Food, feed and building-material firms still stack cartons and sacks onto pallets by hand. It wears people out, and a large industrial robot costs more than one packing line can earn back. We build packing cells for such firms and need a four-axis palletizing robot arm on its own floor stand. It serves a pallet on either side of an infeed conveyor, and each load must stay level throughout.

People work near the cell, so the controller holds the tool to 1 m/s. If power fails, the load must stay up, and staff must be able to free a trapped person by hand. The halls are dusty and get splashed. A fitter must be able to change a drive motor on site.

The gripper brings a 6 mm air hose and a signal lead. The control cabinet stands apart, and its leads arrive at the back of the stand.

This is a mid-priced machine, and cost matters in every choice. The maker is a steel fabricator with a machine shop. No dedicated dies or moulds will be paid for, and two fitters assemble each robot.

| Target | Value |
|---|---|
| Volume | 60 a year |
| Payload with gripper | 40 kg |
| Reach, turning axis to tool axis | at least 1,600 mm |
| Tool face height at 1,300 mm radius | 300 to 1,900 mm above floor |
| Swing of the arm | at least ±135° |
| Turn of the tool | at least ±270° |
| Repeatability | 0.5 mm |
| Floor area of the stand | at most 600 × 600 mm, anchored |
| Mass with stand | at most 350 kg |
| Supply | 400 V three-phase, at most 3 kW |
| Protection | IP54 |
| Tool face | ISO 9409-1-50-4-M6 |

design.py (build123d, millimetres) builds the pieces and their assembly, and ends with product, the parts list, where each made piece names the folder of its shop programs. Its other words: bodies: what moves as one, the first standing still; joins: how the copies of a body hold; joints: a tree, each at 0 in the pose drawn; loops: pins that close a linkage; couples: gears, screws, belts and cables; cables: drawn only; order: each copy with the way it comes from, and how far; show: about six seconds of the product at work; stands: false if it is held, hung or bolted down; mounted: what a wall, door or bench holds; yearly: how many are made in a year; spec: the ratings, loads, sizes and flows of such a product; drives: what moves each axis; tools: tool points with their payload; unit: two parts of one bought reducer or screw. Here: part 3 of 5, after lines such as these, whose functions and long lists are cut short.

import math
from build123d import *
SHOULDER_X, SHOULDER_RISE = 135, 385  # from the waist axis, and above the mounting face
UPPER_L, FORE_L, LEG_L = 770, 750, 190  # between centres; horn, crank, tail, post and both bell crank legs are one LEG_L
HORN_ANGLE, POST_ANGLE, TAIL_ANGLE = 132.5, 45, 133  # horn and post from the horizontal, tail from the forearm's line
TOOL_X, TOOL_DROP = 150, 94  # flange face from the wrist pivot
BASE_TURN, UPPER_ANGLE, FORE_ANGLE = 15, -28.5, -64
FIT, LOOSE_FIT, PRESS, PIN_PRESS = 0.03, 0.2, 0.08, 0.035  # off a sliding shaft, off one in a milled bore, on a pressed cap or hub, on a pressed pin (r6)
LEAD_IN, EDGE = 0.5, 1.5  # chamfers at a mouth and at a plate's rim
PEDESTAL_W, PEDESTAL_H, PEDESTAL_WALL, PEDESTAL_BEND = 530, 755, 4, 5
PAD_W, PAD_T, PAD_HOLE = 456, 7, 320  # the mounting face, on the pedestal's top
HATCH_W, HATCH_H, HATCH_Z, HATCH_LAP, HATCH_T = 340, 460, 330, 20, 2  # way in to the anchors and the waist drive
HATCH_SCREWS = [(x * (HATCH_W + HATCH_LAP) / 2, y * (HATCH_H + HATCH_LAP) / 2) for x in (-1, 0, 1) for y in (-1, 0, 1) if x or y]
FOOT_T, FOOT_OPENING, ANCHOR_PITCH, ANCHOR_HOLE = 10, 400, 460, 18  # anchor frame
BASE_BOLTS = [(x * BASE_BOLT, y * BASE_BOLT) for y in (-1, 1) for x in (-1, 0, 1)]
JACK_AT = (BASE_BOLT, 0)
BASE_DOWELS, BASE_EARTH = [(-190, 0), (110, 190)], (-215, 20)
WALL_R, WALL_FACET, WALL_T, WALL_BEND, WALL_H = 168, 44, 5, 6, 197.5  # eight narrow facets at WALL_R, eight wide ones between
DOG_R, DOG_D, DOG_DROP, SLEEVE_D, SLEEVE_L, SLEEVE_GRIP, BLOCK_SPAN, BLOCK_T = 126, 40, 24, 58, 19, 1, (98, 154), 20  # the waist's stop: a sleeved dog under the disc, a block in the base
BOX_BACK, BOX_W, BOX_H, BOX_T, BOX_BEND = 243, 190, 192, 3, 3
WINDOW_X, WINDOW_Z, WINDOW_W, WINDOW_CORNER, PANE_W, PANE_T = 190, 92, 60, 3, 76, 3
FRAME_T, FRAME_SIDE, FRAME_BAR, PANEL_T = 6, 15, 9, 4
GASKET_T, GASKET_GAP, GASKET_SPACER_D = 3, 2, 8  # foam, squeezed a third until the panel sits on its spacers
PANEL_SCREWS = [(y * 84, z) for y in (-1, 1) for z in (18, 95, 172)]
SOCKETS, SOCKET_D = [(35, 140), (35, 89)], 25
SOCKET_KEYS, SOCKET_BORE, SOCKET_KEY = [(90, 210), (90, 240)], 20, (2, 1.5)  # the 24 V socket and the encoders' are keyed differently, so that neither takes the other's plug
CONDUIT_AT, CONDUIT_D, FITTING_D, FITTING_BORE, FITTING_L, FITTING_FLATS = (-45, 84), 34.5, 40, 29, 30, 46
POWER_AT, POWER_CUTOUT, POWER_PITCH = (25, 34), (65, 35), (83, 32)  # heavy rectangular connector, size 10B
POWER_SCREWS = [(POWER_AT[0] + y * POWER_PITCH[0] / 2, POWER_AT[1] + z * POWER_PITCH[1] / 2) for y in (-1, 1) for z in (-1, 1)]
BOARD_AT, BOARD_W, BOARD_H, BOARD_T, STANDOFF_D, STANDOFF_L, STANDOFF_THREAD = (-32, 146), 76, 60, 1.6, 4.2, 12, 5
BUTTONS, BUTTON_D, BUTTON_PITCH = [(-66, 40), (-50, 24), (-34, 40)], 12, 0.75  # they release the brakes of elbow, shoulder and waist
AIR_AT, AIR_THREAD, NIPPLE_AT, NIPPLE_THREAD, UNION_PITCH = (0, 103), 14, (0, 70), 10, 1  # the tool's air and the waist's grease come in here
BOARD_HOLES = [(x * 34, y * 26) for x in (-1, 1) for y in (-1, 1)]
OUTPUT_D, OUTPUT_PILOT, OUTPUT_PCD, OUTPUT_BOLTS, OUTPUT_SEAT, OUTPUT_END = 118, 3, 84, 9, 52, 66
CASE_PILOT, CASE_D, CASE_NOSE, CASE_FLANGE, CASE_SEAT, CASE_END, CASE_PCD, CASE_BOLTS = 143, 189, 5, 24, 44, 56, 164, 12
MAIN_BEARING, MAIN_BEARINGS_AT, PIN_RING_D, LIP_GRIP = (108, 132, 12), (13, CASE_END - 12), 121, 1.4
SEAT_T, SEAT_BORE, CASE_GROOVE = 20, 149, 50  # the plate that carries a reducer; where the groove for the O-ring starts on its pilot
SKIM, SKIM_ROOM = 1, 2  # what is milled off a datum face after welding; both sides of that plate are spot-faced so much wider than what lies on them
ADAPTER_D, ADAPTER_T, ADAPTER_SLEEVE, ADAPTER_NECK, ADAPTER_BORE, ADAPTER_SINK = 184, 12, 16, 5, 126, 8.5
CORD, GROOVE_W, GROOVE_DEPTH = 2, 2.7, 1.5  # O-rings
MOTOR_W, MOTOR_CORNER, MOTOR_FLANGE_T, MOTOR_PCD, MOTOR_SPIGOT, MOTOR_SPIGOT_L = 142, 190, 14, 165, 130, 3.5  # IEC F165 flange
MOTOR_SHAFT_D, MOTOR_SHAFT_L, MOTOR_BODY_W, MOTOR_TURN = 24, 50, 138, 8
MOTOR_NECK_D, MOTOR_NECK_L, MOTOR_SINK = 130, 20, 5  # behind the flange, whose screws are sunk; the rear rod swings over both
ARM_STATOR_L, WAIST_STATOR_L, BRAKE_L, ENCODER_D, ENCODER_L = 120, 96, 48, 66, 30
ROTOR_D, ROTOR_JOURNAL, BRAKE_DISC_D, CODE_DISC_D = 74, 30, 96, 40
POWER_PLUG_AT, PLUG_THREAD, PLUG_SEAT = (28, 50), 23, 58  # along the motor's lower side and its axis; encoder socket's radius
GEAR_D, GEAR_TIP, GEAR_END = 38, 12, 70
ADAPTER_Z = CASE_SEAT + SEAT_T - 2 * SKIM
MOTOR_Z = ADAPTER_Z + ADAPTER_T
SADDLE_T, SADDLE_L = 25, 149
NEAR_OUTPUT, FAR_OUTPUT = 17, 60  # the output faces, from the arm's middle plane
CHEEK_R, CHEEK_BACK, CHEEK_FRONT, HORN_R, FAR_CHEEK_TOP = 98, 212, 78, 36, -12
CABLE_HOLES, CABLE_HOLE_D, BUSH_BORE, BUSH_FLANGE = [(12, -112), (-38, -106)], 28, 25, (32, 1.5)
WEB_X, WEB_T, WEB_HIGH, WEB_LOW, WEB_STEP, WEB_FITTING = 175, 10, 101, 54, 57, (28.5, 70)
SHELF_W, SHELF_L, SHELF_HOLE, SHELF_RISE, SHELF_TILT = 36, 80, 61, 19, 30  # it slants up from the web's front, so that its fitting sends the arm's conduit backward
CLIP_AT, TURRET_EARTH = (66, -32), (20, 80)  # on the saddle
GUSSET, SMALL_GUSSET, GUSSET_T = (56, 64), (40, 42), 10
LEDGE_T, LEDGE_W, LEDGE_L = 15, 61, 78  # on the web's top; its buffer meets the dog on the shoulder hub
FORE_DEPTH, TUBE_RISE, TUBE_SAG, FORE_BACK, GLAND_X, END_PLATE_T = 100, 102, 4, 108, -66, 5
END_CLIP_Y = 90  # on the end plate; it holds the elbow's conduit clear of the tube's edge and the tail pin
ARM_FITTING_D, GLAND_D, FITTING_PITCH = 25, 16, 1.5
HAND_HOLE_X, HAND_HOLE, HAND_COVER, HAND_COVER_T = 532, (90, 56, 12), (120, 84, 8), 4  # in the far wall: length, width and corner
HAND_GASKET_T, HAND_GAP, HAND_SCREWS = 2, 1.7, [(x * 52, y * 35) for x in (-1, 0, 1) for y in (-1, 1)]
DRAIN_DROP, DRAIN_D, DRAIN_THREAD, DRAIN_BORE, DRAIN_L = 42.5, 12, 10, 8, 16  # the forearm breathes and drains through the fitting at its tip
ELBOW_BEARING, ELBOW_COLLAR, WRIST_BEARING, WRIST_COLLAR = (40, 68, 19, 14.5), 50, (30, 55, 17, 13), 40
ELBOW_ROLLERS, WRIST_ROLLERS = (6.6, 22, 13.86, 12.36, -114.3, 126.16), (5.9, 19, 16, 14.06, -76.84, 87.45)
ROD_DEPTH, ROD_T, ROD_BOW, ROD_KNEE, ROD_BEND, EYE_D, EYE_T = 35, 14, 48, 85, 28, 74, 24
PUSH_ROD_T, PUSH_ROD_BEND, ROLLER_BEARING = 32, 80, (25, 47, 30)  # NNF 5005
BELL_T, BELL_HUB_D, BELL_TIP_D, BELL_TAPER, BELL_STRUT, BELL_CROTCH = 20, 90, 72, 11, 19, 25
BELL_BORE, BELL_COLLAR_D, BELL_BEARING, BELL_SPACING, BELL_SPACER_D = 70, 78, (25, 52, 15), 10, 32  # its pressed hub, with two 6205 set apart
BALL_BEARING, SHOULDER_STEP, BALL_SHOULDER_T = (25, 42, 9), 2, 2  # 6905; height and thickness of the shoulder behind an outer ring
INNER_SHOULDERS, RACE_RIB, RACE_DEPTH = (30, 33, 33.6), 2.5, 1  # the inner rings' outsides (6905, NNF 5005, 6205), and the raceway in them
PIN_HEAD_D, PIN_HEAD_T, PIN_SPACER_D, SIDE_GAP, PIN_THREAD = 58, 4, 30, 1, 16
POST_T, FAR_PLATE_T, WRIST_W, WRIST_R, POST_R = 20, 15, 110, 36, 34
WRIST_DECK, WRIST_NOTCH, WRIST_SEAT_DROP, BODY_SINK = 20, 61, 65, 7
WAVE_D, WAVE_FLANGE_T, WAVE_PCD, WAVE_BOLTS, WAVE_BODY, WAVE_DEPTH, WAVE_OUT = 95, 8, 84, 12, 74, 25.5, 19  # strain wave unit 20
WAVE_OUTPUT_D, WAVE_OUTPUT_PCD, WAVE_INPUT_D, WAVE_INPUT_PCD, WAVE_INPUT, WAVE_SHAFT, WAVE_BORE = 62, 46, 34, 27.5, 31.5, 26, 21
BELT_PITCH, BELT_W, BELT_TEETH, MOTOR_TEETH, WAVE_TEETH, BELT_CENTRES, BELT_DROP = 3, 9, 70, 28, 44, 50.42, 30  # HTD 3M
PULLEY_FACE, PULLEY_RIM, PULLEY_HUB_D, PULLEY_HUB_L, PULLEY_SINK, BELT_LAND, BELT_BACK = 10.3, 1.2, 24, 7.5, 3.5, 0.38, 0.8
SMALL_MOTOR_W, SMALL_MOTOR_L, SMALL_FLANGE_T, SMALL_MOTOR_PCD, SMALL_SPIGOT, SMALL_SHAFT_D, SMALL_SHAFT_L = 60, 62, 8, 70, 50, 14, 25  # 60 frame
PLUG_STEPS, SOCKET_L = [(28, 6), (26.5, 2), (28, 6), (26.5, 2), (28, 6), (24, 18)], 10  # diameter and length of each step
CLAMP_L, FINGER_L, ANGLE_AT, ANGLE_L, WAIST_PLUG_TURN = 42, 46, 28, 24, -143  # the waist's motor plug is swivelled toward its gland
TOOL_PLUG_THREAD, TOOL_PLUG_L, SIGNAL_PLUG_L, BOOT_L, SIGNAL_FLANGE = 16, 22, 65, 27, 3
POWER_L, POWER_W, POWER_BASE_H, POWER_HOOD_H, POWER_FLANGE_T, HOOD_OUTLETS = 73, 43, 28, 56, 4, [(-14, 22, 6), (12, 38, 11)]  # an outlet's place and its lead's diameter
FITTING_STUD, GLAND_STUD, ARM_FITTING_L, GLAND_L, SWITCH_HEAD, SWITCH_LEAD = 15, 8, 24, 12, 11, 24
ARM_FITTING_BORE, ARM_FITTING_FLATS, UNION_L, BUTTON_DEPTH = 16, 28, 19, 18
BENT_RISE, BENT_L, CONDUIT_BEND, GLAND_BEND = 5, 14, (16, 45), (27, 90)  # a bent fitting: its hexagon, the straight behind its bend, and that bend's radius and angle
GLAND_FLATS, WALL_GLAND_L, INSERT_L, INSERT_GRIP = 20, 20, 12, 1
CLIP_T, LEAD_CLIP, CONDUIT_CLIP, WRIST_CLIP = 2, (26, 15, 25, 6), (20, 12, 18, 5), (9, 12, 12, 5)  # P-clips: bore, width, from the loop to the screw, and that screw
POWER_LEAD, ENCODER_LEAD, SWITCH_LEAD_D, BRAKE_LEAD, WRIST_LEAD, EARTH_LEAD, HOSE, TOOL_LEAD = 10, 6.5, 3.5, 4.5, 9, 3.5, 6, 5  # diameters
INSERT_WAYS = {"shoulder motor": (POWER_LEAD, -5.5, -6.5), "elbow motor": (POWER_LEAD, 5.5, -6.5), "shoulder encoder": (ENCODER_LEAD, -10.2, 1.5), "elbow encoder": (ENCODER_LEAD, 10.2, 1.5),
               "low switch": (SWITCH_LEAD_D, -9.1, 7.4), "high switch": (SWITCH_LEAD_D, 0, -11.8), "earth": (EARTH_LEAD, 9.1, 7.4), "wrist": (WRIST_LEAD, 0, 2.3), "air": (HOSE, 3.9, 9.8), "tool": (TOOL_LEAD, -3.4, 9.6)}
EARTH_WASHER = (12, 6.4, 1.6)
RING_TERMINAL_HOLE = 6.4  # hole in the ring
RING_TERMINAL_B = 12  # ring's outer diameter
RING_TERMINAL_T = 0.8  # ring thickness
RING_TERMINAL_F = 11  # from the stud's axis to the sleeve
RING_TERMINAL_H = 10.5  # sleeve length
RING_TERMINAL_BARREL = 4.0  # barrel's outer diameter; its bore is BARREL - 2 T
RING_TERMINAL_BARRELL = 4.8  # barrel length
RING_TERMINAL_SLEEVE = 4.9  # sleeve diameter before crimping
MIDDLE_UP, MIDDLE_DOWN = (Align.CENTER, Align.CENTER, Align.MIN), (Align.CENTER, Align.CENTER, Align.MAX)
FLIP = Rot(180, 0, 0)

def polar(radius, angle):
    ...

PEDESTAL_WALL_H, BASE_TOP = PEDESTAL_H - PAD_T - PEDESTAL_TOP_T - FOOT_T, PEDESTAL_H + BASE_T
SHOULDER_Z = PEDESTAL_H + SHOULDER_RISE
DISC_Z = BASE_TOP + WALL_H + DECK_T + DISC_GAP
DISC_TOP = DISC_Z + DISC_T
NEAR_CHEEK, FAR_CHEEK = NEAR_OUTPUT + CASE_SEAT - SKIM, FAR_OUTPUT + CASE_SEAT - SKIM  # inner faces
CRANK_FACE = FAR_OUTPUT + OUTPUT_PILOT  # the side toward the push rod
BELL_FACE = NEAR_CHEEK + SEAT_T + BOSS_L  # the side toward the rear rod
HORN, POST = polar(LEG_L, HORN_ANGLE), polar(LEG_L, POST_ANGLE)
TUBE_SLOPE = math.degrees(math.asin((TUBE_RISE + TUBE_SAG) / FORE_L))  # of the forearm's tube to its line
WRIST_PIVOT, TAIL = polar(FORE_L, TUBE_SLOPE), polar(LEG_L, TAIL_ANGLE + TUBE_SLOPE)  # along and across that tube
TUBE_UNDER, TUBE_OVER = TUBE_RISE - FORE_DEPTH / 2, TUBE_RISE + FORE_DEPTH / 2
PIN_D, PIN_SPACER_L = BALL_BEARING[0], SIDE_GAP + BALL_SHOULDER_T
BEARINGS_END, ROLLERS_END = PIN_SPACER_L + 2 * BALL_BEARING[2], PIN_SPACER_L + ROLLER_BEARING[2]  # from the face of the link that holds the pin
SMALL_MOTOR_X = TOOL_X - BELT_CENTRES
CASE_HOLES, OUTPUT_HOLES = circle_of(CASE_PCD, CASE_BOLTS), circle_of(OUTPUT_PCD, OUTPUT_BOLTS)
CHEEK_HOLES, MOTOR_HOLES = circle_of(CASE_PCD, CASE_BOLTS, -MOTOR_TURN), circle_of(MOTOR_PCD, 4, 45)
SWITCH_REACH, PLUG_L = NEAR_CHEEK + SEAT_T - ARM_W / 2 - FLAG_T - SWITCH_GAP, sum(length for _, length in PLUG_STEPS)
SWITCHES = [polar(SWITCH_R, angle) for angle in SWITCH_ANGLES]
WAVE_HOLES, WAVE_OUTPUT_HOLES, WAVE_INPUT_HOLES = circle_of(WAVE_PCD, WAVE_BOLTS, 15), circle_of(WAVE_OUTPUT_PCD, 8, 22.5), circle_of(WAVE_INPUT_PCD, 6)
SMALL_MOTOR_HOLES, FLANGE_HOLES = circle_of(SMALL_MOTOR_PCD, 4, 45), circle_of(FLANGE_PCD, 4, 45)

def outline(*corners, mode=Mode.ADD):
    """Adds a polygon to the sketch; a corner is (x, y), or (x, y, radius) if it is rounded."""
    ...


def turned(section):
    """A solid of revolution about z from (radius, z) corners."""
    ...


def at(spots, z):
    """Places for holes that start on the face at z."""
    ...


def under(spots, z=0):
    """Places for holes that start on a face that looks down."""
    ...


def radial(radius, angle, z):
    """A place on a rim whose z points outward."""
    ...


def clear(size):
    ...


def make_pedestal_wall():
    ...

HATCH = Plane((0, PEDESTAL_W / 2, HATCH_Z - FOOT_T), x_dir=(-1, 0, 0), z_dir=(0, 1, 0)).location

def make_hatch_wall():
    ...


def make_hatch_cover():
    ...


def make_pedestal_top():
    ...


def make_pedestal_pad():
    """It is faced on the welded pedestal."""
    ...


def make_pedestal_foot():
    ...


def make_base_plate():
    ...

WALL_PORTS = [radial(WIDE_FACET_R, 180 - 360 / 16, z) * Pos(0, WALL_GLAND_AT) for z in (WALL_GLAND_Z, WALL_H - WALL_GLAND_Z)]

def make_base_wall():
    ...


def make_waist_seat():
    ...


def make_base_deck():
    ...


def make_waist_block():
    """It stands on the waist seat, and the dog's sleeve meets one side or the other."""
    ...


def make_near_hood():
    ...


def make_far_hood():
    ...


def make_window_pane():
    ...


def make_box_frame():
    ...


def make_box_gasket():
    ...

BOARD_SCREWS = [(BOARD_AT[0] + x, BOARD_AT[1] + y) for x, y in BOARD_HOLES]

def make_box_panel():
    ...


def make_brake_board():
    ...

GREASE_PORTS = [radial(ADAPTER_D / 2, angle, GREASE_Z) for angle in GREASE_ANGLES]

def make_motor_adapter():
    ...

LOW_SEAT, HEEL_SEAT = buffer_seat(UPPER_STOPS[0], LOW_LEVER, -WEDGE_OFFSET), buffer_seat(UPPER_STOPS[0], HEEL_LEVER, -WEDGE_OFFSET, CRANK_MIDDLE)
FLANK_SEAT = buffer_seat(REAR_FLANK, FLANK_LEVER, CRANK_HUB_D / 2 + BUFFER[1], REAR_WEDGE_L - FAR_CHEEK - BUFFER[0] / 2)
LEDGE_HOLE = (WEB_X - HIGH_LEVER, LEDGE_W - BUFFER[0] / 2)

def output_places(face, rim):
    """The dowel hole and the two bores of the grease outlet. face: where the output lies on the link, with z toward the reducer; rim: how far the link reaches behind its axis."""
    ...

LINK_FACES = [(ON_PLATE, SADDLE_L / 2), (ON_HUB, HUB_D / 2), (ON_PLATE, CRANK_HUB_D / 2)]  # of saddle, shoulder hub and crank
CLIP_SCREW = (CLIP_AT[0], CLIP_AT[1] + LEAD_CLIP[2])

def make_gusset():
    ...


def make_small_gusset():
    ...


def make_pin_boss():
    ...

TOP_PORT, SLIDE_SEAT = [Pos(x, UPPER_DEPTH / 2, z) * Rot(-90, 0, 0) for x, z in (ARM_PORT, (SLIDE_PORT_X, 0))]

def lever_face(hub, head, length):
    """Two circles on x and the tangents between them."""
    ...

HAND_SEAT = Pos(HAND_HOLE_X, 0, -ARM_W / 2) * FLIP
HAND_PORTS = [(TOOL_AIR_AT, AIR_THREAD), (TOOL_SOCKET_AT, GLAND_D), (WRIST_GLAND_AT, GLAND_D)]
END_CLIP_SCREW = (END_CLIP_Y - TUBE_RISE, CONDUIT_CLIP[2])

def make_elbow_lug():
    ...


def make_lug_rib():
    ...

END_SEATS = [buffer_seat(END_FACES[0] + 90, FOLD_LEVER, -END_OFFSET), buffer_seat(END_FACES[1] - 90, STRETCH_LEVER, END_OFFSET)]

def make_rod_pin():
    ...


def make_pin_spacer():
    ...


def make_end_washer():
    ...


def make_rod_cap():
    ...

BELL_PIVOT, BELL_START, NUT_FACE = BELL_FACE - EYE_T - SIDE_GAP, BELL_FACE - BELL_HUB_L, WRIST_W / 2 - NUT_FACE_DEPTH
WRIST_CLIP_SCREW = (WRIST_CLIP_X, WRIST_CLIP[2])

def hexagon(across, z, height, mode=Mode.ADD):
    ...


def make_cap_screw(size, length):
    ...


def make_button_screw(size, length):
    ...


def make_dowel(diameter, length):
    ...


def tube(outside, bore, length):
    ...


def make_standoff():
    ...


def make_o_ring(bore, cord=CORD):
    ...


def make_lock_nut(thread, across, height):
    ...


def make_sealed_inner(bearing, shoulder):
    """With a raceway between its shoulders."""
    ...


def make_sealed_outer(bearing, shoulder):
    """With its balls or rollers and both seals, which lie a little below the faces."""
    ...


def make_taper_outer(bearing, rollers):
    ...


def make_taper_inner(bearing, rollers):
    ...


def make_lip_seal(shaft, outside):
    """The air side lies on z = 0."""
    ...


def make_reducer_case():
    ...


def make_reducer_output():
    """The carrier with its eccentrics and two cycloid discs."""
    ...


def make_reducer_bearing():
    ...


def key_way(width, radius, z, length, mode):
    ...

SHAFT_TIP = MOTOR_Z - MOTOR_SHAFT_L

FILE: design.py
def make_input_gear():
    """Keyed to the motor's shaft and held by an end screw; its teeth lie on the thin end."""
    bore = MOTOR_SHAFT_D / 2 + FIT / 2
    with BuildPart() as gear:
        add(turned([(clear(8) / 2, GEAR_TIP), (13, GEAR_TIP), (13, SHAFT_TIP - 4), (GEAR_D / 2, SHAFT_TIP - 2), (GEAR_D / 2, GEAR_END), (bore + LEAD_IN, GEAR_END), (bore, GEAR_END - LEAD_IN), (bore, SHAFT_TIP), (clear(8) / 2, SHAFT_TIP)]))
        key_way(8.04, 15.3, SHAFT_TIP, GEAR_END - SHAFT_TIP, Mode.SUBTRACT)
    return gear.part


# Bought: the main servos; z = 0 is the flange's face, the plugs point along -y


def motor_block(width, pcd, relief, z, length):
    """A length of a motor's square body, hollowed at the corners for the flange screws."""
    x = polar(pcd / 2, 45)[0]
    with BuildSketch(Plane.XY.offset(z), mode=Mode.PRIVATE) as square:
        Rectangle(width, width)
        with Locations(*[Rot(0, 0, 90 * k) * Pos(x - relief, x - relief) for k in range(4)]):
            RectangleRounded(width, width, relief, align=Align.MIN, mode=Mode.SUBTRACT)
        chamfer([v for v in square.vertices() if max(abs(v.X), abs(v.Y)) > width / 2 - 0.01], relief / 4)
    extrude(square.sketch, amount=length)


def socket_at(x, y, z):
    """A place on a motor whose z points out along -y."""
    return Pos(x, -y, z) * Rot(90, 0, 0)


POWER_SOCKET = socket_at(POWER_PLUG_AT[0], MOTOR_BODY_W / 2 + 8, POWER_PLUG_AT[1])
ENCODER_SOCKET = socket_at(0, PLUG_SEAT, ENCODER_L / 2 + 0.5)


def make_servo_stator(length):
    body = MOTOR_FLANGE_T + MOTOR_NECK_L
    with BuildPart() as stator:
        with BuildSketch():
            Rectangle(MOTOR_W, MOTOR_W)
            Circle(MOTOR_CORNER / 2, mode=Mode.INTERSECT)
        extrude(amount=MOTOR_FLANGE_T)
        with at(MOTOR_HOLES, MOTOR_FLANGE_T):
            CounterBoreHole(clear(10) / 2, 10, MOTOR_SINK)
        Cylinder((MOTOR_SPIGOT - FIT) / 2, MOTOR_SPIGOT_L, align=MIDDLE_DOWN)
        Cylinder(MOTOR_NECK_D / 2, body, align=MIDDLE_UP)
        motor_block(MOTOR_BODY_W, MOTOR_PCD, 11, body, 14)
        motor_block(MOTOR_BODY_W - 3, MOTOR_PCD, 11, body + 14, length - body - 14)
        with Locations(POWER_SOCKET):
            Box(30, 30, 12, align=MIDDLE_DOWN)
            Cylinder(PLUG_THREAD / 2, SOCKET_L, align=MIDDLE_UP)
        with at([(0, 0)], length):
            CounterBoreHole(ROTOR_JOURNAL / 2 + 0.05, ROTOR_D / 2 + 0.5, length - 22)
    return stator.part


def make_servo_brake():
    """The rear housing, with the spring-applied brake."""
    x = polar(MOTOR_PCD / 2, 45)[0]
    with BuildPart() as housing:
        motor_block(MOTOR_BODY_W, MOTOR_PCD, 11, 0, BRAKE_L)
        chamfer(housing.faces().sort_by(Axis.Z)[-1].edges(), 1)
        with Locations(*[Rot(0, 0, 90 * k) * Pos(x - 21, x + 1, BRAKE_L) for k in range(4)]):  # sunk tie screws
            Hole(5, 6)
        with Locations(*[Rot(0, 0, 90 * k) * Pos(x - 21, x + 1, BRAKE_L - 6) for k in range(4)]):
            Cylinder(3.5, 5, align=MIDDLE_UP)
        with Locations(*[Rot(0, 0, 90 * k) * Pos(x + 1, x - 20, BRAKE_L) for k in range(4)]):  # the brake's own screws
            Hole(3, 3)
        with Locations((0, 0, BRAKE_L - 1)):
            add(tube(ENCODER_D + 26, ENCODER_D + 18, 1), mode=Mode.SUBTRACT)
        with under([(0, 0)]):
            CounterBoreHole(ROTOR_JOURNAL / 2 + 0.05, BRAKE_DISC_D / 2 + 2, 12)
    return housing.part


def make_servo_encoder():
    with BuildPart() as cap:
        Cylinder(ENCODER_D / 2, ENCODER_L, align=MIDDLE_UP)
        fillet(cap.edges().sort_by(Axis.Z)[-1], 4)
        with PolarLocations(ENCODER_D / 2, 3, start_angle=-10):
            Cylinder(4.5, 8, align=MIDDLE_UP)
        with PolarLocations(ENCODER_D / 2 + 1.5, 3, start_angle=-10):  # the cap's screws
            Cylinder(2.5, 11, align=MIDDLE_UP)
        with Locations((0, -PLUG_SEAT, 0)):
            Box(32, PLUG_SEAT - 15, ENCODER_L - 1, align=(Align.CENTER, Align.MIN, Align.MIN))
        with Locations(ENCODER_SOCKET):
            Cylinder(PLUG_THREAD / 2, SOCKET_L, align=MIDDLE_UP)
        Cylinder(CODE_DISC_D / 2 + 2, 16, align=MIDDLE_UP, mode=Mode.SUBTRACT)
    return cap.part

def make_servo_rotor(length):
    """Shaft with its key, magnets, brake disc and code disc."""
    steps = [(MOTOR_SHAFT_D, -MOTOR_SPIGOT_L), (ROTOR_JOURNAL, 22.1), (ROTOR_D, length - 4), (ROTOR_JOURNAL, length + 6), (BRAKE_DISC_D, length + 11.9), (ROTOR_JOURNAL, length + BRAKE_L + 6), (CODE_DISC_D, length + BRAKE_L + 10)]
    starts = [-MOTOR_SHAFT_L, *[end for _, end in steps]]
    with BuildPart() as rotor:
        add(turned([(0, starts[0]), *[(d / 2, z) for (d, end), start in zip(steps, starts) for z in (start, end)], (0, starts[-1])]))
        key_way(8, 15, 5 - MOTOR_SHAFT_L, 36, Mode.ADD)
        with under([(0, 0)], -MOTOR_SHAFT_L):
            Hole(8 / 2, 20)
    return rotor.part


# Bought: the tool drive


def make_wave_housing():
    with BuildPart() as case:
        add(turned([(WAVE_SHAFT / 2 + 0.45, -WAVE_DEPTH), (WAVE_BODY / 2 - 0.8, -WAVE_DEPTH), (WAVE_BODY / 2, 0.8 - WAVE_DEPTH), (WAVE_BODY / 2, 0), (WAVE_D / 2, 0), (WAVE_D / 2, WAVE_FLANGE_T), (WAVE_BODY / 2, WAVE_FLANGE_T),
                    (WAVE_BODY / 2, WAVE_OUT - 1), (WAVE_OUTPUT_D / 2 + 0.45, WAVE_OUT - 1), (WAVE_OUTPUT_D / 2 + 0.45, 2), (WAVE_SHAFT / 2 + 0.45, 2)]))
        with at(WAVE_HOLES, WAVE_FLANGE_T):
            Hole(3.5 / 2, WAVE_FLANGE_T)
    return case.part


def make_wave_output():
    with BuildPart() as disc:
        with Locations((0, 0, 2.3)):
            add(tube(WAVE_OUTPUT_D, WAVE_SHAFT + 0.9, WAVE_OUT - 2.3))
        with at(WAVE_OUTPUT_HOLES, WAVE_OUT):
            Hole(4 / 2, 6)
    return disc.part


def make_wave_input():
    with BuildPart() as shaft:
        add(turned([(WAVE_BORE / 2, -WAVE_INPUT), (WAVE_INPUT_D / 2, -WAVE_INPUT), (WAVE_INPUT_D / 2, -WAVE_DEPTH - 0.4), (WAVE_SHAFT / 2, -WAVE_DEPTH - 0.4), (WAVE_SHAFT / 2, WAVE_OUT + 1), (WAVE_BORE / 2, WAVE_OUT + 1)]))
        with under(WAVE_INPUT_HOLES, -WAVE_INPUT):
            Hole(3 / 2, 4.5)
    return shaft.part


PULLEY_HALF = PULLEY_FACE / 2 + PULLEY_RIM
BELT_RADII = [teeth * BELT_PITCH / (2 * math.pi) for teeth in (MOTOR_TEETH, WAVE_TEETH)]
BELT_LEAN = math.asin((BELT_RADII[0] - BELT_RADII[1]) / BELT_CENTRES)
BELT_RUN = BELT_CENTRES * math.cos(BELT_LEAN)
MOTOR_PHASE = 90 - math.degrees(BELT_LEAN) + 180 / MOTOR_TEETH  # of a groove, where a belt's tooth lies
WAVE_PHASE = 90 - math.degrees(BELT_LEAN + (BELT_PITCH / 2 - BELT_RUN) / BELT_RADII[1])


def pulley(teeth, phase, flanges):
    """An HTD 3M pulley about the belt's middle plane, with flanges below (-1) or above (1)."""
    radius = teeth * BELT_PITCH / (2 * math.pi) - BELT_LAND - 0.02
    groove = [(-1.15, 0), (-0.6, 1.28), (0.6, 1.28), (1.15, 0)]
    with BuildPart() as wheel:
        with BuildSketch():
            Polygon(*[polar(radius - depth, phase + 360 * k / teeth + math.degrees(across / (radius - depth))) for k in range(teeth) for across, depth in groove], align=None)
        extrude(amount=PULLEY_HALF, both=True)
        with Locations(*[(0, 0, side * (PULLEY_HALF - PULLEY_RIM / 2)) for side in flanges]):
            Cylinder(radius + 2.2, PULLEY_RIM)
    return wheel.part


PULLEY_SCREW = radial(PULLEY_HUB_D / 2, 90, -PULLEY_HALF - PULLEY_HUB_L / 2)


def make_motor_pulley():
    with BuildPart() as wheel:
        add(pulley(MOTOR_TEETH, MOTOR_PHASE, (-1, 1)))
        with Locations((0, 0, -PULLEY_HALF)):
            Cylinder(PULLEY_HUB_D / 2, PULLEY_HUB_L, align=MIDDLE_DOWN)
        Hole(SMALL_SHAFT_D / 2 + FIT / 2)
        key_way(5.04, 9.3, -20, 40, Mode.SUBTRACT)
        with Locations(PULLEY_SCREW):
            Hole(4 / 2, 6)
    return wheel.part


def make_wave_pulley():
    """It has no upper flange, so that the belt comes down over it with the motor, whose pulley guides the belt."""
    with BuildPart() as wheel:
        add(pulley(WAVE_TEETH, WAVE_PHASE, (-1,)))
        with under([(0, 0)], -PULLEY_HALF):
            Hole(WAVE_INPUT_D / 2 + FIT / 2, WAVE_INPUT - WRIST_SEAT_DROP + BELT_DROP + PULLEY_HALF)
        with at([(0, 0)], PULLEY_HALF):
            Hole(WAVE_INPUT_D / 2, PULLEY_SINK)
        with at(WAVE_INPUT_HOLES, PULLEY_HALF):
            Hole(clear(3) / 2)
        Hole(WAVE_BORE / 2)
    return wheel.part


def on_belt(s, out):
    """The point that lies s along the belt, clockwise from the top of the motor's pulley, and out beyond the pitch line."""
    (small, large), lean = BELT_RADII, BELT_LEAN
    wrap = large * (math.pi - 2 * lean)
    if s < BELT_RUN:
        return (small + out) * math.sin(lean) + s * math.cos(lean), (small + out) * math.cos(lean) - s * math.sin(lean)
    if s < BELT_RUN + wrap:
        x, y = polar(large + out, 90 - math.degrees(lean + (s - BELT_RUN) / large))
        return BELT_CENTRES + x, y
    s -= BELT_RUN + wrap
    if s < BELT_RUN:
        return BELT_CENTRES + (large + out) * math.sin(lean) - s * math.cos(lean), -(large + out) * math.cos(lean) - s * math.sin(lean)
    return polar(small + out, math.degrees(lean - (s - BELT_RUN) / small) - 90)


def make_belt():
    tooth = [(-1.05, 0), (-0.5, 1.14), (0.5, 1.14), (1.05, 0)]
    with BuildPart() as belt:
        with BuildSketch():
            add(lever_face(*[radius + BELT_BACK for radius in BELT_RADII], BELT_CENTRES))
            Polygon(*[on_belt((k + 0.5) * BELT_PITCH + u, -BELT_LAND - depth) for k in range(BELT_TEETH) for u, depth in tooth], align=None, mode=Mode.SUBTRACT)
        extrude(amount=BELT_W / 2, both=True)
    return belt.part


SMALL_SOCKET = Pos(40, -15, 50) * Rot(-90, 0, 0)


def make_tool_stator():
    with BuildPart() as stator:
        with BuildSketch():
            RectangleRounded(SMALL_MOTOR_W, SMALL_MOTOR_W, 4)
            with Locations(*SMALL_MOTOR_HOLES):
                Circle(5.5 / 2, mode=Mode.SUBTRACT)
        extrude(amount=SMALL_FLANGE_T)
        Cylinder((SMALL_SPIGOT - FIT) / 2, 3, align=MIDDLE_DOWN)
        motor_block(SMALL_MOTOR_W - 1, SMALL_MOTOR_PCD, 4.5, SMALL_FLANGE_T, SMALL_MOTOR_L - SMALL_FLANGE_T)
        with Locations(SMALL_SOCKET):
            Box(22, 20, 10, align=MIDDLE_DOWN)
            Cylinder(TOOL_PLUG_THREAD / 2, 8, align=MIDDLE_UP)
        with at([(0, 0)], SMALL_MOTOR_L):
            CounterBoreHole(SMALL_SHAFT_D / 2 + 0.05, 16, SMALL_MOTOR_L - 12)
    return stator.part


def make_tool_encoder():
    return turned([(16, 0), (28, 0), (28, 12), (24, 18), (0, 18), (0, 10), (16, 10)])


def make_tool_rotor():
    r = SMALL_SHAFT_D / 2
    with BuildPart() as rotor:
        add(turned([(0, -SMALL_SHAFT_L), (r, -SMALL_SHAFT_L), (r, 12.1), (15.5, 12.1), (15.5, SMALL_MOTOR_L - 6), (r, SMALL_MOTOR_L - 6), (r, SMALL_MOTOR_L + 6), (13, SMALL_MOTOR_L + 6), (13, SMALL_MOTOR_L + 9.9), (0, SMALL_MOTOR_L + 9.9)]))
        key_way(5, 9, 1 - SMALL_SHAFT_L, 19, Mode.ADD)
    return rotor.part


# Bought: plugs, glands and switches; z = 0 is the face that each one bears on


def plug(thread, depth, *steps):
    """A round plug from (diameter, length) steps, with its coupling nut's thread."""
    ends = [sum(length for _, length in steps[:k]) for k in range(len(steps) + 1)]
    return turned([(0, depth), (thread / 2, depth), (thread / 2, 0), *[(d / 2, z) for (d, _), start, end in zip(steps, ends, ends[1:]) for z in (start, end)], (0, ends[-1])])


def make_encoder_plug():
    """With a cable clamp and a strain relief finger."""
    with BuildPart() as body:
        add(plug(PLUG_THREAD, SOCKET_L, *PLUG_STEPS, (27, 12), (21, CLAMP_L - 12)))
        with Locations((0, 0, PLUG_L + CLAMP_L)):
            Box(30, 12, 9, align=MIDDLE_DOWN)
        with Locations((-5, 6.5, PLUG_L + CLAMP_L)):
            Box(9, 4, FINGER_L, align=MIDDLE_UP)
        with Locations((-2, 6.5, PLUG_L + CLAMP_L + FINGER_L)):
            Box(15, 4, 9, align=MIDDLE_DOWN)
    return body.part


def make_angled_plug():
    """Its cable leaves along -y."""
    with BuildPart() as body:
        add(plug(PLUG_THREAD, SOCKET_L, (27, 14), (22, ANGLE_AT - 4)))
        with Locations(Pos(0, 0, ANGLE_AT) * Rot(90, 0, 0)):
            Cylinder(9, ANGLE_L, align=MIDDLE_UP)
    return body.part


def make_waist_plug():
    """The encoder's plug with an angled shell; its cable leaves along -y."""
    with BuildPart() as body:
        add(plug(PLUG_THREAD, SOCKET_L, *PLUG_STEPS[:3], (24, ANGLE_AT - 2)))
        with Locations(Pos(0, 0, ANGLE_AT) * Rot(90, 0, 0)):
            Cylinder(10, ANGLE_L, align=MIDDLE_UP)
    return body.part


def make_tool_plug():
    return plug(TOOL_PLUG_THREAD, 8, (19, 10), (16, TOOL_PLUG_L - 10))


def socket_room(keys, play=0):
    """What a round socket has hollow: its bore, less its keys."""
    with BuildSketch(mode=Mode.PRIVATE) as room:
        Circle(SOCKET_BORE / 2 - play)
        with Locations(*[Rot(0, 0, angle) * Pos(SOCKET_BORE / 2, 0) for angle in keys]):
            Rectangle(2 * (SOCKET_KEY[1] + play), SOCKET_KEY[0] + 2 * play, mode=Mode.SUBTRACT)
    return room.sketch


def make_round_socket(keys):
    with BuildPart() as socket:
        add(turned([(0, -14), (SOCKET_D / 2, -14), (SOCKET_D / 2, 0), (16, 0), (16, SIGNAL_FLANGE), (SOCKET_D / 2, SIGNAL_FLANGE), (SOCKET_D / 2, SIGNAL_FLANGE + SOCKET_L), (0, SIGNAL_FLANGE + SOCKET_L)]))
        extrude(Pos(0, 0, SIGNAL_FLANGE) * socket_room(keys), amount=SOCKET_L, mode=Mode.SUBTRACT)
    return socket.part


def make_round_plug(keys):
    with BuildPart() as body:
        add(plug(SOCKET_D, SOCKET_L, (30, 8), (28, 3), (32, 7), (30, 2), (32, 7), (27, 14), (25, 14), (28, 10)))
        with Locations((0, 0, 60)):
            Box(12, 33, 8)
        extrude(Pos(0, 0, 1) * socket_room(keys, LOOSE_FIT / 2), amount=SOCKET_L)
    return body.part


def make_plug_boot():
    return turned([(0, 0), (9, 0), (8, BOOT_L), (0, BOOT_L)])


def make_power_socket():
    with BuildPart() as housing:
        with BuildSketch():
            RectangleRounded(POWER_PITCH[0] + 10, POWER_W, 3)
            with GridLocations(*POWER_PITCH, 2, 2):
                Circle(clear(4) / 2, mode=Mode.SUBTRACT)
        extrude(amount=POWER_FLANGE_T)
        with BuildSketch():
            RectangleRounded(POWER_L, POWER_W, 4)
        extrude(amount=POWER_BASE_H)
        with GridLocations(0, POWER_W + 2, 1, 2):  # the latch levers
            with Locations((0, 0, POWER_BASE_H - 10)):
                Box(44, 2, 14)
        with BuildSketch(Plane.XY.offset(POWER_BASE_H - 7)):  # their bails, round both ends
            RectangleRounded(POWER_L + 2.4, POWER_W + 7, 3)
        extrude(amount=6)
        Box(POWER_CUTOUT[0] - 8, POWER_CUTOUT[1] - 4, 12, align=MIDDLE_DOWN)  # the insert
    return housing.part


def make_power_hood():
    with BuildPart() as hood:
        with BuildSketch(Plane.YZ):
            outline((-POWER_W / 2, 0), (POWER_W / 2, 0), (POWER_W / 2, POWER_HOOD_H + 2, 8), (-POWER_W / 2, POWER_HOOD_H - 6, 4))
        extrude(amount=POWER_L / 2, both=True)
        fillet(hood.edges().filter_by(Axis.Z), 4)
        for x, z, lead in HOOD_OUTLETS:
            with Locations(Pos(x, -POWER_W / 2, z) * Rot(90, 0, 0)):
                Cylinder(lead / 2 + 3, 2, align=MIDDLE_UP)
    return hood.part


def fitting(thread, stud, bore, body, length):
    """A gland or conduit fitting."""
    with BuildPart() as gland:
        add(turned([(bore / 2, -stud), (thread / 2, -stud), (thread / 2, 0), (body / 2 - 1, 0), (body / 2 - 1, length - 2), (body / 2 - 2.5, length), (bore / 2, length)]))
        hexagon(body, 0, length / 4)
        Hole(bore / 2)
    return gland.part


def make_main_fitting():
    return fitting(FITTING_D, FITTING_STUD, FITTING_BORE, FITTING_FLATS, FITTING_L)


def make_arm_fitting():
    return fitting(ARM_FITTING_D, GLAND_STUD, ARM_FITTING_BORE, ARM_FITTING_FLATS, ARM_FITTING_L)


def bent_mouth(radius, angle):
    return Pos(radius, 0, BENT_RISE) * Rot(0, angle, 0) * Pos(-radius, 0, BENT_L)


def bent(thread, bore, flats, radius, angle):
    """A bent fitting or gland; it leans toward +x, and swivels on its stud."""
    with BuildPart() as body:
        hexagon(flats, 0, BENT_RISE)
        Cylinder(thread / 2, GLAND_STUD, align=MIDDLE_DOWN)
        Hole(bore / 2)
        with BuildSketch(Plane.XY.offset(BENT_RISE)):
            Circle(thread / 2)
            Circle(bore / 2, mode=Mode.SUBTRACT)
        revolve(axis=Axis((radius, 0, BENT_RISE), (0, 1, 0)), revolution_arc=angle)
        add(bent_mouth(radius, angle) * Pos(0, 0, -BENT_L) * tube(flats - 2, bore, BENT_L))
    return body.part


def make_bent_fitting():
    return bent(ARM_FITTING_D, ARM_FITTING_BORE, ARM_FITTING_FLATS, *CONDUIT_BEND)


def make_wrist_gland():
    return bent(GLAND_D, WRIST_LEAD + 0.5, GLAND_FLATS, *GLAND_BEND)


def make_wall_gland():
    # Its seal closes on any lead from 4.5 to 10, and is drawn open
    return fitting(GLAND_D, GLAND_STUD, POWER_LEAD + 0.5, GLAND_FLATS, WALL_GLAND_L)


def make_conduit_insert():
    """It is slit to each hole, and is pushed into the fitting's stud round the leads."""
    with BuildPart() as insert:
        with BuildSketch():
            Circle((FITTING_BORE + INSERT_GRIP) / 2)
            for diameter, *spot in INSERT_WAYS.values():
                with Locations(tuple(spot)):
                    Circle(diameter / 2, mode=Mode.SUBTRACT)
        extrude(amount=INSERT_L)
    return insert.part


def make_nose_drain():
    """A breather with a sintered disc, which lets condensate out and no splash in."""
    with BuildPart() as drain:
        add(fitting(DRAIN_D, GLAND_STUD, DRAIN_BORE, 17, DRAIN_L))
        with Locations((0, 0, DRAIN_L - 2)):
            Cylinder(DRAIN_BORE / 2, 3, align=MIDDLE_DOWN)
    return drain.part


def make_air_union():
    """A hose is pushed into each end."""
    return fitting(AIR_THREAD, UNION_L, HOSE, 17, GLAND_L)


def make_grease_union():
    """A key goes into its bore."""
    return turned([(1.5, -5), (3, -5), (3, 0), (5, 0), (5, UNION_L), (HOSE / 2, UNION_L), (HOSE / 2, 2), (1.5, 2)])


def make_grease_nipple():
    """A DIN 71412 head; the hose is pushed into its stud."""
    with BuildPart() as nipple:
        add(turned([(HOSE / 2, -UNION_L), (NIPPLE_THREAD / 2, -UNION_L), (NIPPLE_THREAD / 2, 0), (4, 0), (4, 5), (2.4, 7), (2.4, 9), (3.25, 10.5), (2, 13), (0, 13), (0, -2), (HOSE / 2, -2)]))
        hexagon(13, 0, 4)
    return nipple.part


def make_tool_socket():
    with BuildPart() as socket:
        add(turned([(0, -UNION_L), (TOOL_LEAD / 2, -UNION_L), (TOOL_LEAD / 2, -FITTING_STUD), (GLAND_D / 2, -FITTING_STUD), (GLAND_D / 2, 0), (0, 0)]))
        hexagon(19, 0, 4)
        with Locations((0, 0, 4)):
            add(Pos(0, 0, -9) * tube(12, 8.2, 9), mode=Mode.SUBTRACT)
    return socket.part


def make_release_switch():
    r = BUTTON_D / 2
    return turned([(0, -BUTTON_DEPTH), (r - 1, -BUTTON_DEPTH), (r - 1, -12), (r, -12), (r, 0), (r + 1, 0), (r + 1, 0.7), (r + 0.2, 1.5), (4.6, 1.5), (4.6, -0.4), (5.1, -0.4), (5.1, -2.6), (0, -2.6)])


def make_release_button():
    return turned([(0, -2.6), (2, -2.6), (2, -1), (5, -1), (5, -0.4), (4.5, -0.4), (4.5, 1.8), (0, 1.8)])


def make_cable_bush():
    bore, shank, flange = BUSH_BORE / 2, CABLE_HOLE_D / 2, BUSH_FLANGE[0] / 2
    return turned([(bore + 0.8, -SEAT_T), (shank, -SEAT_T), (shank, 0), (flange, 0), (flange, BUSH_FLANGE[1]), (bore + 1, BUSH_FLANGE[1]), (bore, 0), (bore, 1 - SEAT_T)])


def clip_rise(sizes):
    return sizes[0] / 2 + CLIP_T + 0.5


def make_p_clip(sizes):
    """A lined P-clip; its screw stands on the origin and its loop lies toward +y."""
    bore, width, foot, screw = sizes
    with BuildPart() as clip:
        with BuildSketch(Plane.YZ):
            outline((-width / 2, 0), (foot, 0), (foot, CLIP_T), (-width / 2, CLIP_T))
            with Locations((foot, clip_rise(sizes))):
                Circle(bore / 2 + CLIP_T)
                Circle(bore / 2, mode=Mode.SUBTRACT)
        extrude(amount=width / 2, both=True)
        with at([(0, 0)], CLIP_T):
            Hole(clear(screw) / 2, CLIP_T)
    return clip.part


def make_ring_terminal_terminal():
    with BuildPart() as terminal:
        with BuildSketch():
            Circle(RING_TERMINAL_B / 2)
            with Locations((RING_TERMINAL_F / 2 - 0.1, 0)):
                Rectangle(RING_TERMINAL_F - 0.2, 0.85 * RING_TERMINAL_BARREL)  # the neck, which runs into the barrel
            Circle(RING_TERMINAL_HOLE / 2, mode=Mode.SUBTRACT)
        extrude(amount=RING_TERMINAL_T)
        with BuildSketch(Plane.YZ.offset(RING_TERMINAL_F - 0.8)):
            with Locations((0, RING_TERMINAL_BARREL / 2)):
                Circle(RING_TERMINAL_BARREL / 2)
                Circle(RING_TERMINAL_BARREL / 2 - RING_TERMINAL_T, mode=Mode.SUBTRACT)
        extrude(amount=RING_TERMINAL_BARRELL)
    return terminal.part


def make_ring_terminal_sleeve():
    with BuildPart() as sleeve:
        with BuildSketch(Plane.YZ.offset(RING_TERMINAL_F)):
            with Locations((0, RING_TERMINAL_BARREL / 2)):
                Circle(RING_TERMINAL_SLEEVE / 2)
                Circle(RING_TERMINAL_BARREL / 2 + 0.03, mode=Mode.SUBTRACT)
        extrude(amount=RING_TERMINAL_H)
        fillet(sleeve.edges().filter_by(GeomType.CIRCLE).group_by(Axis.X)[-1].sort_by(SortBy.RADIUS)[-1], 0.2)
    return sleeve.part


def make_limit_switch():
    """Inductive, M8, with its nut and an angled plug whose lead leaves along -y."""
    with BuildPart() as switch:
        add(turned([(0, -SWITCH_REACH), (4, -SWITCH_REACH), (4, 5), (5, 5), (5, SWITCH_HEAD + 5), (0, SWITCH_HEAD + 5)]))
        hexagon(13, 0, 4)
        with Locations(Pos(0, 0, SWITCH_HEAD) * Rot(90, 0, 0)):
            Cone(4.2, 3, SWITCH_LEAD, align=MIDDLE_UP)
    return switch.part


# Where the links stand

BASE = Rot(0, 0, BASE_TURN)
PANEL = BASE * Location(Plane((-BOX_BACK, 0, BASE_TOP), x_dir=(0, -1, 0), z_dir=(-1, 0, 0)))
PANEL_INSIDE, PANEL_OUTSIDE = PANEL * Pos(0, 0, GASKET_GAP), PANEL * Pos(0, 0, GASKET_GAP + PANEL_T)
WALLS = [BASE * Pos(0, 0, BASE_TOP), BASE * Pos(0, 0, BASE_TOP + WALL_H) * FLIP]
WALL_GLANDS = [wall * port for wall in WALLS for port in WALL_PORTS]  # for the waist's brake, grease, encoder and motor
HATCH_COVER = BASE * Pos(0, 0, FOOT_T) * HATCH
SHOULDER = Pos(SHOULDER_X, 0, SHOULDER_Z) * Rot(90, 0, 0)
WEB = Location(Plane((SHOULDER_X - WEB_X, -NEAR_CHEEK, DISC_TOP + SADDLE_T), x_dir=(0, 1, 0), z_dir=(1, 0, 0)))
UPPER, CRANK = SHOULDER * Rot(0, 0, UPPER_ANGLE), SHOULDER * Rot(0, 0, FORE_ANGLE + TAIL_ANGLE)
FORK, ELBOW = UPPER * Pos(UPPER_L, 0, 0), SHOULDER * Pos(*polar(UPPER_L, UPPER_ANGLE))
FORE = ELBOW * Rot(0, 0, FORE_ANGLE - TUBE_SLOPE)
NOSE, WRIST = FORE * Pos(*WRIST_PIVOT), ELBOW * Pos(*polar(FORE_L, FORE_ANGLE))
UPRIGHT = Pos(WRIST.position)
WAVE, TOOL_MOTOR = UPRIGHT * Pos(TOOL_X, 0, -WRIST_SEAT_DROP) * FLIP, UPRIGHT * Pos(SMALL_MOTOR_X, 0, -WRIST_DECK)
BELT = UPRIGHT * Pos(SMALL_MOTOR_X, 0, -BELT_DROP)

# The main drives: waist, shoulder, elbow
OUTPUTS = [Pos(0, 0, DISC_TOP + OUTPUT_PILOT) * FLIP, UPPER * Pos(0, 0, NEAR_OUTPUT), CRANK * Pos(0, 0, -FAR_OUTPUT) * FLIP]
DRIVES = [BASE * OUTPUTS[0] * Rot(0, 0, -90), SHOULDER * Pos(0, 0, NEAR_OUTPUT) * Rot(0, 0, -MOTOR_TURN), SHOULDER * Pos(0, 0, -FAR_OUTPUT) * Rot(0, 180, 0) * Rot(0, 0, MOTOR_TURN)]
ADAPTERS, MOTORS = [drive * Pos(0, 0, ADAPTER_Z) for drive in DRIVES], [drive * Pos(0, 0, MOTOR_Z) for drive in DRIVES]
BRAKES = [motor * Pos(0, 0, length) for motor, length in zip(MOTORS, (WAIST_STATOR_L, ARM_STATOR_L, ARM_STATOR_L))]
ENCODERS = [brake * Pos(0, 0, BRAKE_L) for brake in BRAKES]
ENCODER_PLUGS, MOTOR_PLUGS = [place * ENCODER_SOCKET for place in ENCODERS], [motor * POWER_SOCKET * Rot(0, 0, turn) for motor, turn in zip(MOTORS, (WAIST_PLUG_TURN, 0, 0))]

# The pivots of the rods, z from the link that holds the pin toward the eye: horn, bell crank's rear and front, post, crank, tail, bell crank's hub
PIVOTS = [SHOULDER * Pos(*HORN, BELL_FACE), ELBOW * Pos(*HORN, BELL_FACE), ELBOW * Pos(*POST, BELL_FACE - BELL_T) * FLIP, WRIST * Pos(*POST, WRIST_W / 2),
          CRANK * Pos(LEG_L, 0, -CRANK_FACE) * FLIP, FORE * Pos(*TAIL, -CRANK_FACE) * FLIP, FORK * Pos(0, 0, BELL_PIVOT)]
PIN_BODIES = ["turret", "bell crank", "bell crank", "wrist", "crank", "forearm", "upper arm"]
EYE_BODIES = ["rear rod", "rear rod", "front rod", "front rod", "push rod", "push rod", "bell crank"]
EYE_MIDDLE = SIDE_GAP + EYE_T / 2
BALL_PLACES = [pivot * Pos(0, 0, PIN_SPACER_L + k * BALL_BEARING[2]) for pivot in PIVOTS[:4] for k in (0, 1)]
ROLLER_PLACES, BELL_PLACES = [pivot * Pos(0, 0, PIN_SPACER_L) for pivot in PIVOTS[4:6]], [FORK * Pos(0, 0, BELL_START + k * (BELL_BEARING[2] + BELL_SPACING)) for k in (0, 1)]
PIVOT_ENDS = [pivot * Pos(0, 0, ROLLERS_END if eye == "push rod" else BEARINGS_END) for pivot, eye in zip(PIVOTS, EYE_BODIES)]
OUTLETS = [output_places(output, rim)[2] for output, (_, rim) in zip(OUTPUTS, LINK_FACES)]
INLETS = [adapter * port for adapter in ADAPTERS for port in GREASE_PORTS]
GREASE_UNION = INLETS.pop(1)  # the waist's inlet that faces the connector box
SWITCH_PLACES = [SHOULDER * Pos(*spot, NEAR_CHEEK + SEAT_T) * Rot(0, 0, turn) for spot, turn in zip(SWITCHES, (0, -15))]
FITTINGS = [PANEL_OUTSIDE * Pos(*CONDUIT_AT), WEB * Pos(*WEB_FITTING) * FLIP]
ARM_FITTING, HAND_FACE = FORE * Pos(GLAND_X, TUBE_OVER) * Rot(-90, 0, 0), FORE * Pos(0, TUBE_RISE) * HAND_SEAT
HAND_OUTSIDE = HAND_FACE * Pos(0, 0, HAND_GAP + HAND_COVER_T)
TOOL_AIR, TOOL_SOCKET, WRIST_GLAND = [HAND_OUTSIDE * Pos(*spot) for spot, _ in HAND_PORTS]
ARM_CLIPS = [FORE * Location(Plane((-FORE_BACK, END_CLIP_Y, END_CLIP_SCREW[1]), x_dir=(0, 1, 0), z_dir=(-1, 0, 0))), WRIST * Pos(*WRIST_CLIP_SCREW, -WRIST_W / 2) * FLIP]
LEDGE, SHELF = Pos((WEB * Pos(0, WEB_HIGH)).position), Pos((WEB * Pos(WEB_STEP + SHELF_W / 2, SHELF_RISE, WEB_T)).position) * Rot(0, -SHELF_TILT, 0)
SHELF_FITTING, CLIP = SHELF * Pos(SHELF_HOLE, 0, WEB_T / 2) * Rot(0, 0, 180), Pos(*CLIP_SCREW, DISC_TOP + SADDLE_T) * Rot(0, 0, 180)
BENT_FITTING, AIR_UNIONS = UPPER * TOP_PORT * Rot(0, 0, 180), [PANEL_OUTSIDE * Pos(*AIR_AT), TOOL_AIR]
WAIST_DOG = Pos(-DOG_R, 0, DISC_Z - DOG_DROP)
BUFFERS, FLAT_BUFFERS = [SHOULDER * LOW_SEAT, LEDGE * Pos(*LEDGE_HOLE, LEDGE_T), SHOULDER * FLANK_SEAT], [SHOULDER * HEEL_SEAT, *[FORK * place for place in END_SEATS]]
BUSHES = [SHOULDER * Pos(*CABLE_HOLES[0], NEAR_CHEEK + SEAT_T), SHOULDER * Pos(*CABLE_HOLES[1], -FAR_CHEEK - SEAT_T) * FLIP]
EARTH_LUGS = [BASE * Pos(*BASE_EARTH, BASE_TOP + EARTH_WASHER[2]) * Rot(0, 0, -90), Pos(*TURRET_EARTH, DISC_TOP + SADDLE_T + EARTH_WASHER[2]) * Rot(0, 0, -60)]
WAIST_SEAT = BASE * Pos(0, 0, ADAPTERS[0].position.Z - SKIM)
BOARD = PANEL_OUTSIDE * Pos(*BOARD_AT, -STANDOFF_L) * FLIP


def both_sides(place, z):
    """On the near and the far side, each looking outward."""
    return [place * Pos(0, 0, z), place * FLIP * Pos(0, 0, z)]


def standing(x, y, heading):
    """A gusset on the turret's disc."""
    return Pos(x, y, DISC_TOP) * Rot(0, 0, heading) * Rot(90, 0, 0) * Pos(0, 0, -GUSSET_T / 2)

if __name__ == "__main__":
    base_wall, adapter, boss, lug, rib = make_base_wall(), make_motor_adapter(), make_pin_boss(), make_elbow_lug(), make_lug_rib()
    large_gusset, small_gusset, rod_pin, pin_spacer, end_washer, rod_cap = make_gusset(), make_small_gusset(), make_rod_pin(), make_pin_spacer(), make_end_washer(), make_rod_cap()
    case, output, main_bearing, main_seal, gear = make_reducer_case(), make_reducer_output(), make_reducer_bearing(), make_lip_seal(OUTPUT_D - LIP_GRIP, MAIN_BEARING[1] + LIP_GRIP / 4), make_input_gear()
    stator, rotor, brake, encoder = make_servo_stator(ARM_STATOR_L), make_servo_rotor(ARM_STATOR_L), make_servo_brake(), make_servo_encoder()
    (ball_inner, ball_outer), (roller_inner, roller_outer), (bell_inner, bell_outer) = [(make_sealed_inner(*sizes), make_sealed_outer(*sizes)) for sizes in zip((BALL_BEARING, ROLLER_BEARING, BELL_BEARING), INNER_SHOULDERS)]
    elbow_cup, elbow_cone = make_taper_outer(ELBOW_BEARING, ELBOW_ROLLERS), make_taper_inner(ELBOW_BEARING, ELBOW_ROLLERS)
    wrist_cup, wrist_cone = make_taper_outer(WRIST_BEARING, WRIST_ROLLERS), make_taper_inner(WRIST_BEARING, WRIST_ROLLERS)
    near_face, far_face, cheek_back = -NEAR_CHEEK - SEAT_T, FAR_CHEEK + SEAT_T, SHOULDER_X - CHEEK_BACK

    def several(piece, places):
        return [place * piece for place in places]

    def pattern(frames, spots, z, flip=False):
        return [frame * Pos(x, y, z) * Rot(180 * flip, 0, 0) for frame in frames for x, y in spots]

    assembly = Compound(children=[
        BASE * make_pedestal_foot(),  # Pedestal foot-1
        BASE * Pos(0, 0, FOOT_T) * Rot(0, 0, 180) * make_pedestal_wall(),  # Pedestal wall-1
        BASE * Pos(0, 0, FOOT_T) * make_hatch_wall(),  # Hatch wall-1
        HATCH_COVER * make_hatch_cover(),  # Hatch cover-1
        *several(make_button_screw(4, 6), pattern([HATCH_COVER], HATCH_SCREWS, HATCH_T)),  # Hatch screw
        BASE * Pos(0, 0, FOOT_T + PEDESTAL_WALL_H) * make_pedestal_top(),  # Pedestal top-1
        BASE * Pos(0, 0, PEDESTAL_H - PAD_T) * make_pedestal_pad(),  # Pedestal pad-1
        *several(make_dowel(10, 40), pattern([BASE], BASE_DOWELS, FOOT_T + PEDESTAL_WALL_H)),  # Base dowel
        BASE * Pos(0, 0, PEDESTAL_H) * make_base_plate(),  # Base plate-1
        *several(make_cap_screw(12, 40), pattern([BASE], BASE_BOLTS, BASE_TOP)),  # Base screw
        BASE * Pos(*JACK_AT, PEDESTAL_H + 35) * make_cap_screw(12, 35),  # Jacking screw-1
        *several(base_wall, WALLS),  # Base wall
        *several(make_wall_gland(), WALL_GLANDS),  # Wall gland
        WAIST_SEAT * make_waist_seat(),  # Waist seat-1
        WAIST_SEAT * Pos(0, 0, SEAT_T) * make_waist_block(),  # Waist block-1
        BASE * Pos(0, 0, BASE_TOP + WALL_H) * make_base_deck(),  # Base deck-1
        BASE * Pos(0, 0, BASE_TOP) * make_near_hood(),  # Near hood-1
        BASE * Pos(0, 0, BASE_TOP) * make_far_hood(),  # Far hood-1
        BASE * Pos(-WINDOW_X, BOX_W / 2 - BOX_T, BASE_TOP + WINDOW_Z) * Rot(90, 0, 0) * make_window_pane(),  # Window pane-1
        PANEL * Pos(0, 0, -FRAME_T) * make_box_frame(),  # Box frame-1
        PANEL * Pos(0, 0, (GASKET_GAP - GASKET_T) / 2) * make_box_gasket(),  # Box gasket-1
        *several(tube(GASKET_SPACER_D, 5.3, GASKET_GAP), pattern([PANEL], PANEL_SCREWS, 0)),  # Gasket spacer
        PANEL_INSIDE * make_box_panel(),  # Box panel-1
        *several(make_button_screw(5, 12), pattern([PANEL_OUTSIDE], PANEL_SCREWS, 0)),  # Panel screw
        *several(make_standoff(), pattern([PANEL_OUTSIDE], BOARD_SCREWS, 0, True)),  # Standoff
        BOARD * make_brake_board(),  # Brake board-1
        *several(make_button_screw(3, 6), pattern([BOARD], BOARD_HOLES, BOARD_T)),  # Board screw
        PANEL_OUTSIDE * Pos(*SOCKETS[0]) * make_round_socket(SOCKET_KEYS[0]),  # Signal socket-1
        PANEL_OUTSIDE * Pos(*SOCKETS[1]) * make_round_socket(SOCKET_KEYS[1]),  # Feedback socket-1
        *several(make_lock_nut(SOCKET_D, 30, 3.5), pattern([PANEL_INSIDE], SOCKETS, 0, True)),  # Socket nut
        PANEL_OUTSIDE * Pos(*SOCKETS[0], SIGNAL_FLANGE) * make_round_plug(SOCKET_KEYS[0]),  # Signal plug-1
        PANEL_OUTSIDE * Pos(*SOCKETS[1], SIGNAL_FLANGE) * make_round_plug(SOCKET_KEYS[1]),  # Feedback plug-1
        PANEL_OUTSIDE * Pos(*SOCKETS[0], SIGNAL_FLANGE + SIGNAL_PLUG_L) * make_plug_boot(),  # Plug boot-1
        PANEL_OUTSIDE * Pos(*SOCKETS[1], SIGNAL_FLANGE + SIGNAL_PLUG_L) * make_plug_boot(),  # Feedback boot-1
        *several(make_release_switch(), pattern([PANEL_OUTSIDE], BUTTONS, 0)),  # Release switch
        *several(make_release_button(), pattern([PANEL_OUTSIDE], BUTTONS, 0)),  # Release button
        *several(make_lock_nut(BUTTON_D, 14, 3), pattern([PANEL_INSIDE], BUTTONS, 0, True)),  # Button nut
        *several(make_air_union(), AIR_UNIONS),  # Air union
        PANEL_OUTSIDE * Pos(*NIPPLE_AT) * make_grease_nipple(),  # Grease nipple-1
        PANEL_OUTSIDE * Pos(*POWER_AT) * make_power_socket(),  # Power socket-1
        PANEL_OUTSIDE * Pos(*POWER_AT, POWER_BASE_H) * make_power_hood(),  # Power hood-1
        *several(make_cap_screw(4, 8), pattern([PANEL_OUTSIDE], POWER_SCREWS, POWER_FLANGE_T)),  # Socket screw
        *several(make_main_fitting(), FITTINGS),  # Conduit fitting
        *several(make_lock_nut(FITTING_D, FITTING_FLATS, 4), [place * FLIP * Pos(0, 0, wall) for place, wall in zip(FITTINGS, (PANEL_T, WEB_T))]),  # Fitting nut
        FITTINGS[1] * Pos(0, 0, -FITTING_STUD) * make_conduit_insert(),  # Conduit insert-1
        *several(tube(*EARTH_WASHER), pattern(EARTH_LUGS, [(0, 0)], -EARTH_WASHER[2])),  # Earth washer
        *several(make_ring_terminal_terminal(), EARTH_LUGS),  # Earth lug
        *several(make_ring_terminal_sleeve(), EARTH_LUGS),  # Lug sleeve
        *several(make_cap_screw(6, 12), pattern(EARTH_LUGS, [(0, 0)], RING_TERMINAL_T)),  # Earth screw

        DRIVES[0] * case,  # Waist reducer case-1
        *several(main_bearing, [DRIVES[0] * Pos(0, 0, z) for z in MAIN_BEARINGS_AT]),  # Waist reducer bearing
        DRIVES[0] * Pos(0, 0, CASE_NOSE) * main_seal,  # Waist reducer seal-1
        OUTPUTS[0] * output,  # Waist reducer output-1
        DRIVES[0] * gear,  # Waist input gear-1
        DRIVES[1] * case,  # Shoulder reducer case-1
        *several(main_bearing, [DRIVES[1] * Pos(0, 0, z) for z in MAIN_BEARINGS_AT]),  # Shoulder reducer bearing
        DRIVES[1] * Pos(0, 0, CASE_NOSE) * main_seal,  # Shoulder reducer seal-1
        OUTPUTS[1] * output,  # Shoulder reducer output-1
        DRIVES[1] * gear,  # Shoulder input gear-1
        DRIVES[2] * case,  # Elbow reducer case-1
        *several(main_bearing, [DRIVES[2] * Pos(0, 0, z) for z in MAIN_BEARINGS_AT]),  # Elbow reducer bearing
        DRIVES[2] * Pos(0, 0, CASE_NOSE) * main_seal,  # Elbow reducer seal-1
        OUTPUTS[2] * output,  # Elbow reducer output-1
        DRIVES[2] * gear,  # Elbow input gear-1
        *several(make_cap_screw(12, 70), pattern(OUTPUTS, OUTPUT_HOLES, OUTPUT_SEAT)),  # Output screw
        *several(adapter, ADAPTERS),  # Motor adapter
        *several(make_o_ring(139), pattern(DRIVES, [(0, 0)], CASE_GROOVE + GROOVE_W / 2)),  # Adapter ring
        *several(make_o_ring(MOTOR_SPIGOT), pattern(ADAPTERS, [(0, 0)], ADAPTER_T - GROOVE_DEPTH / 2)),  # Motor ring
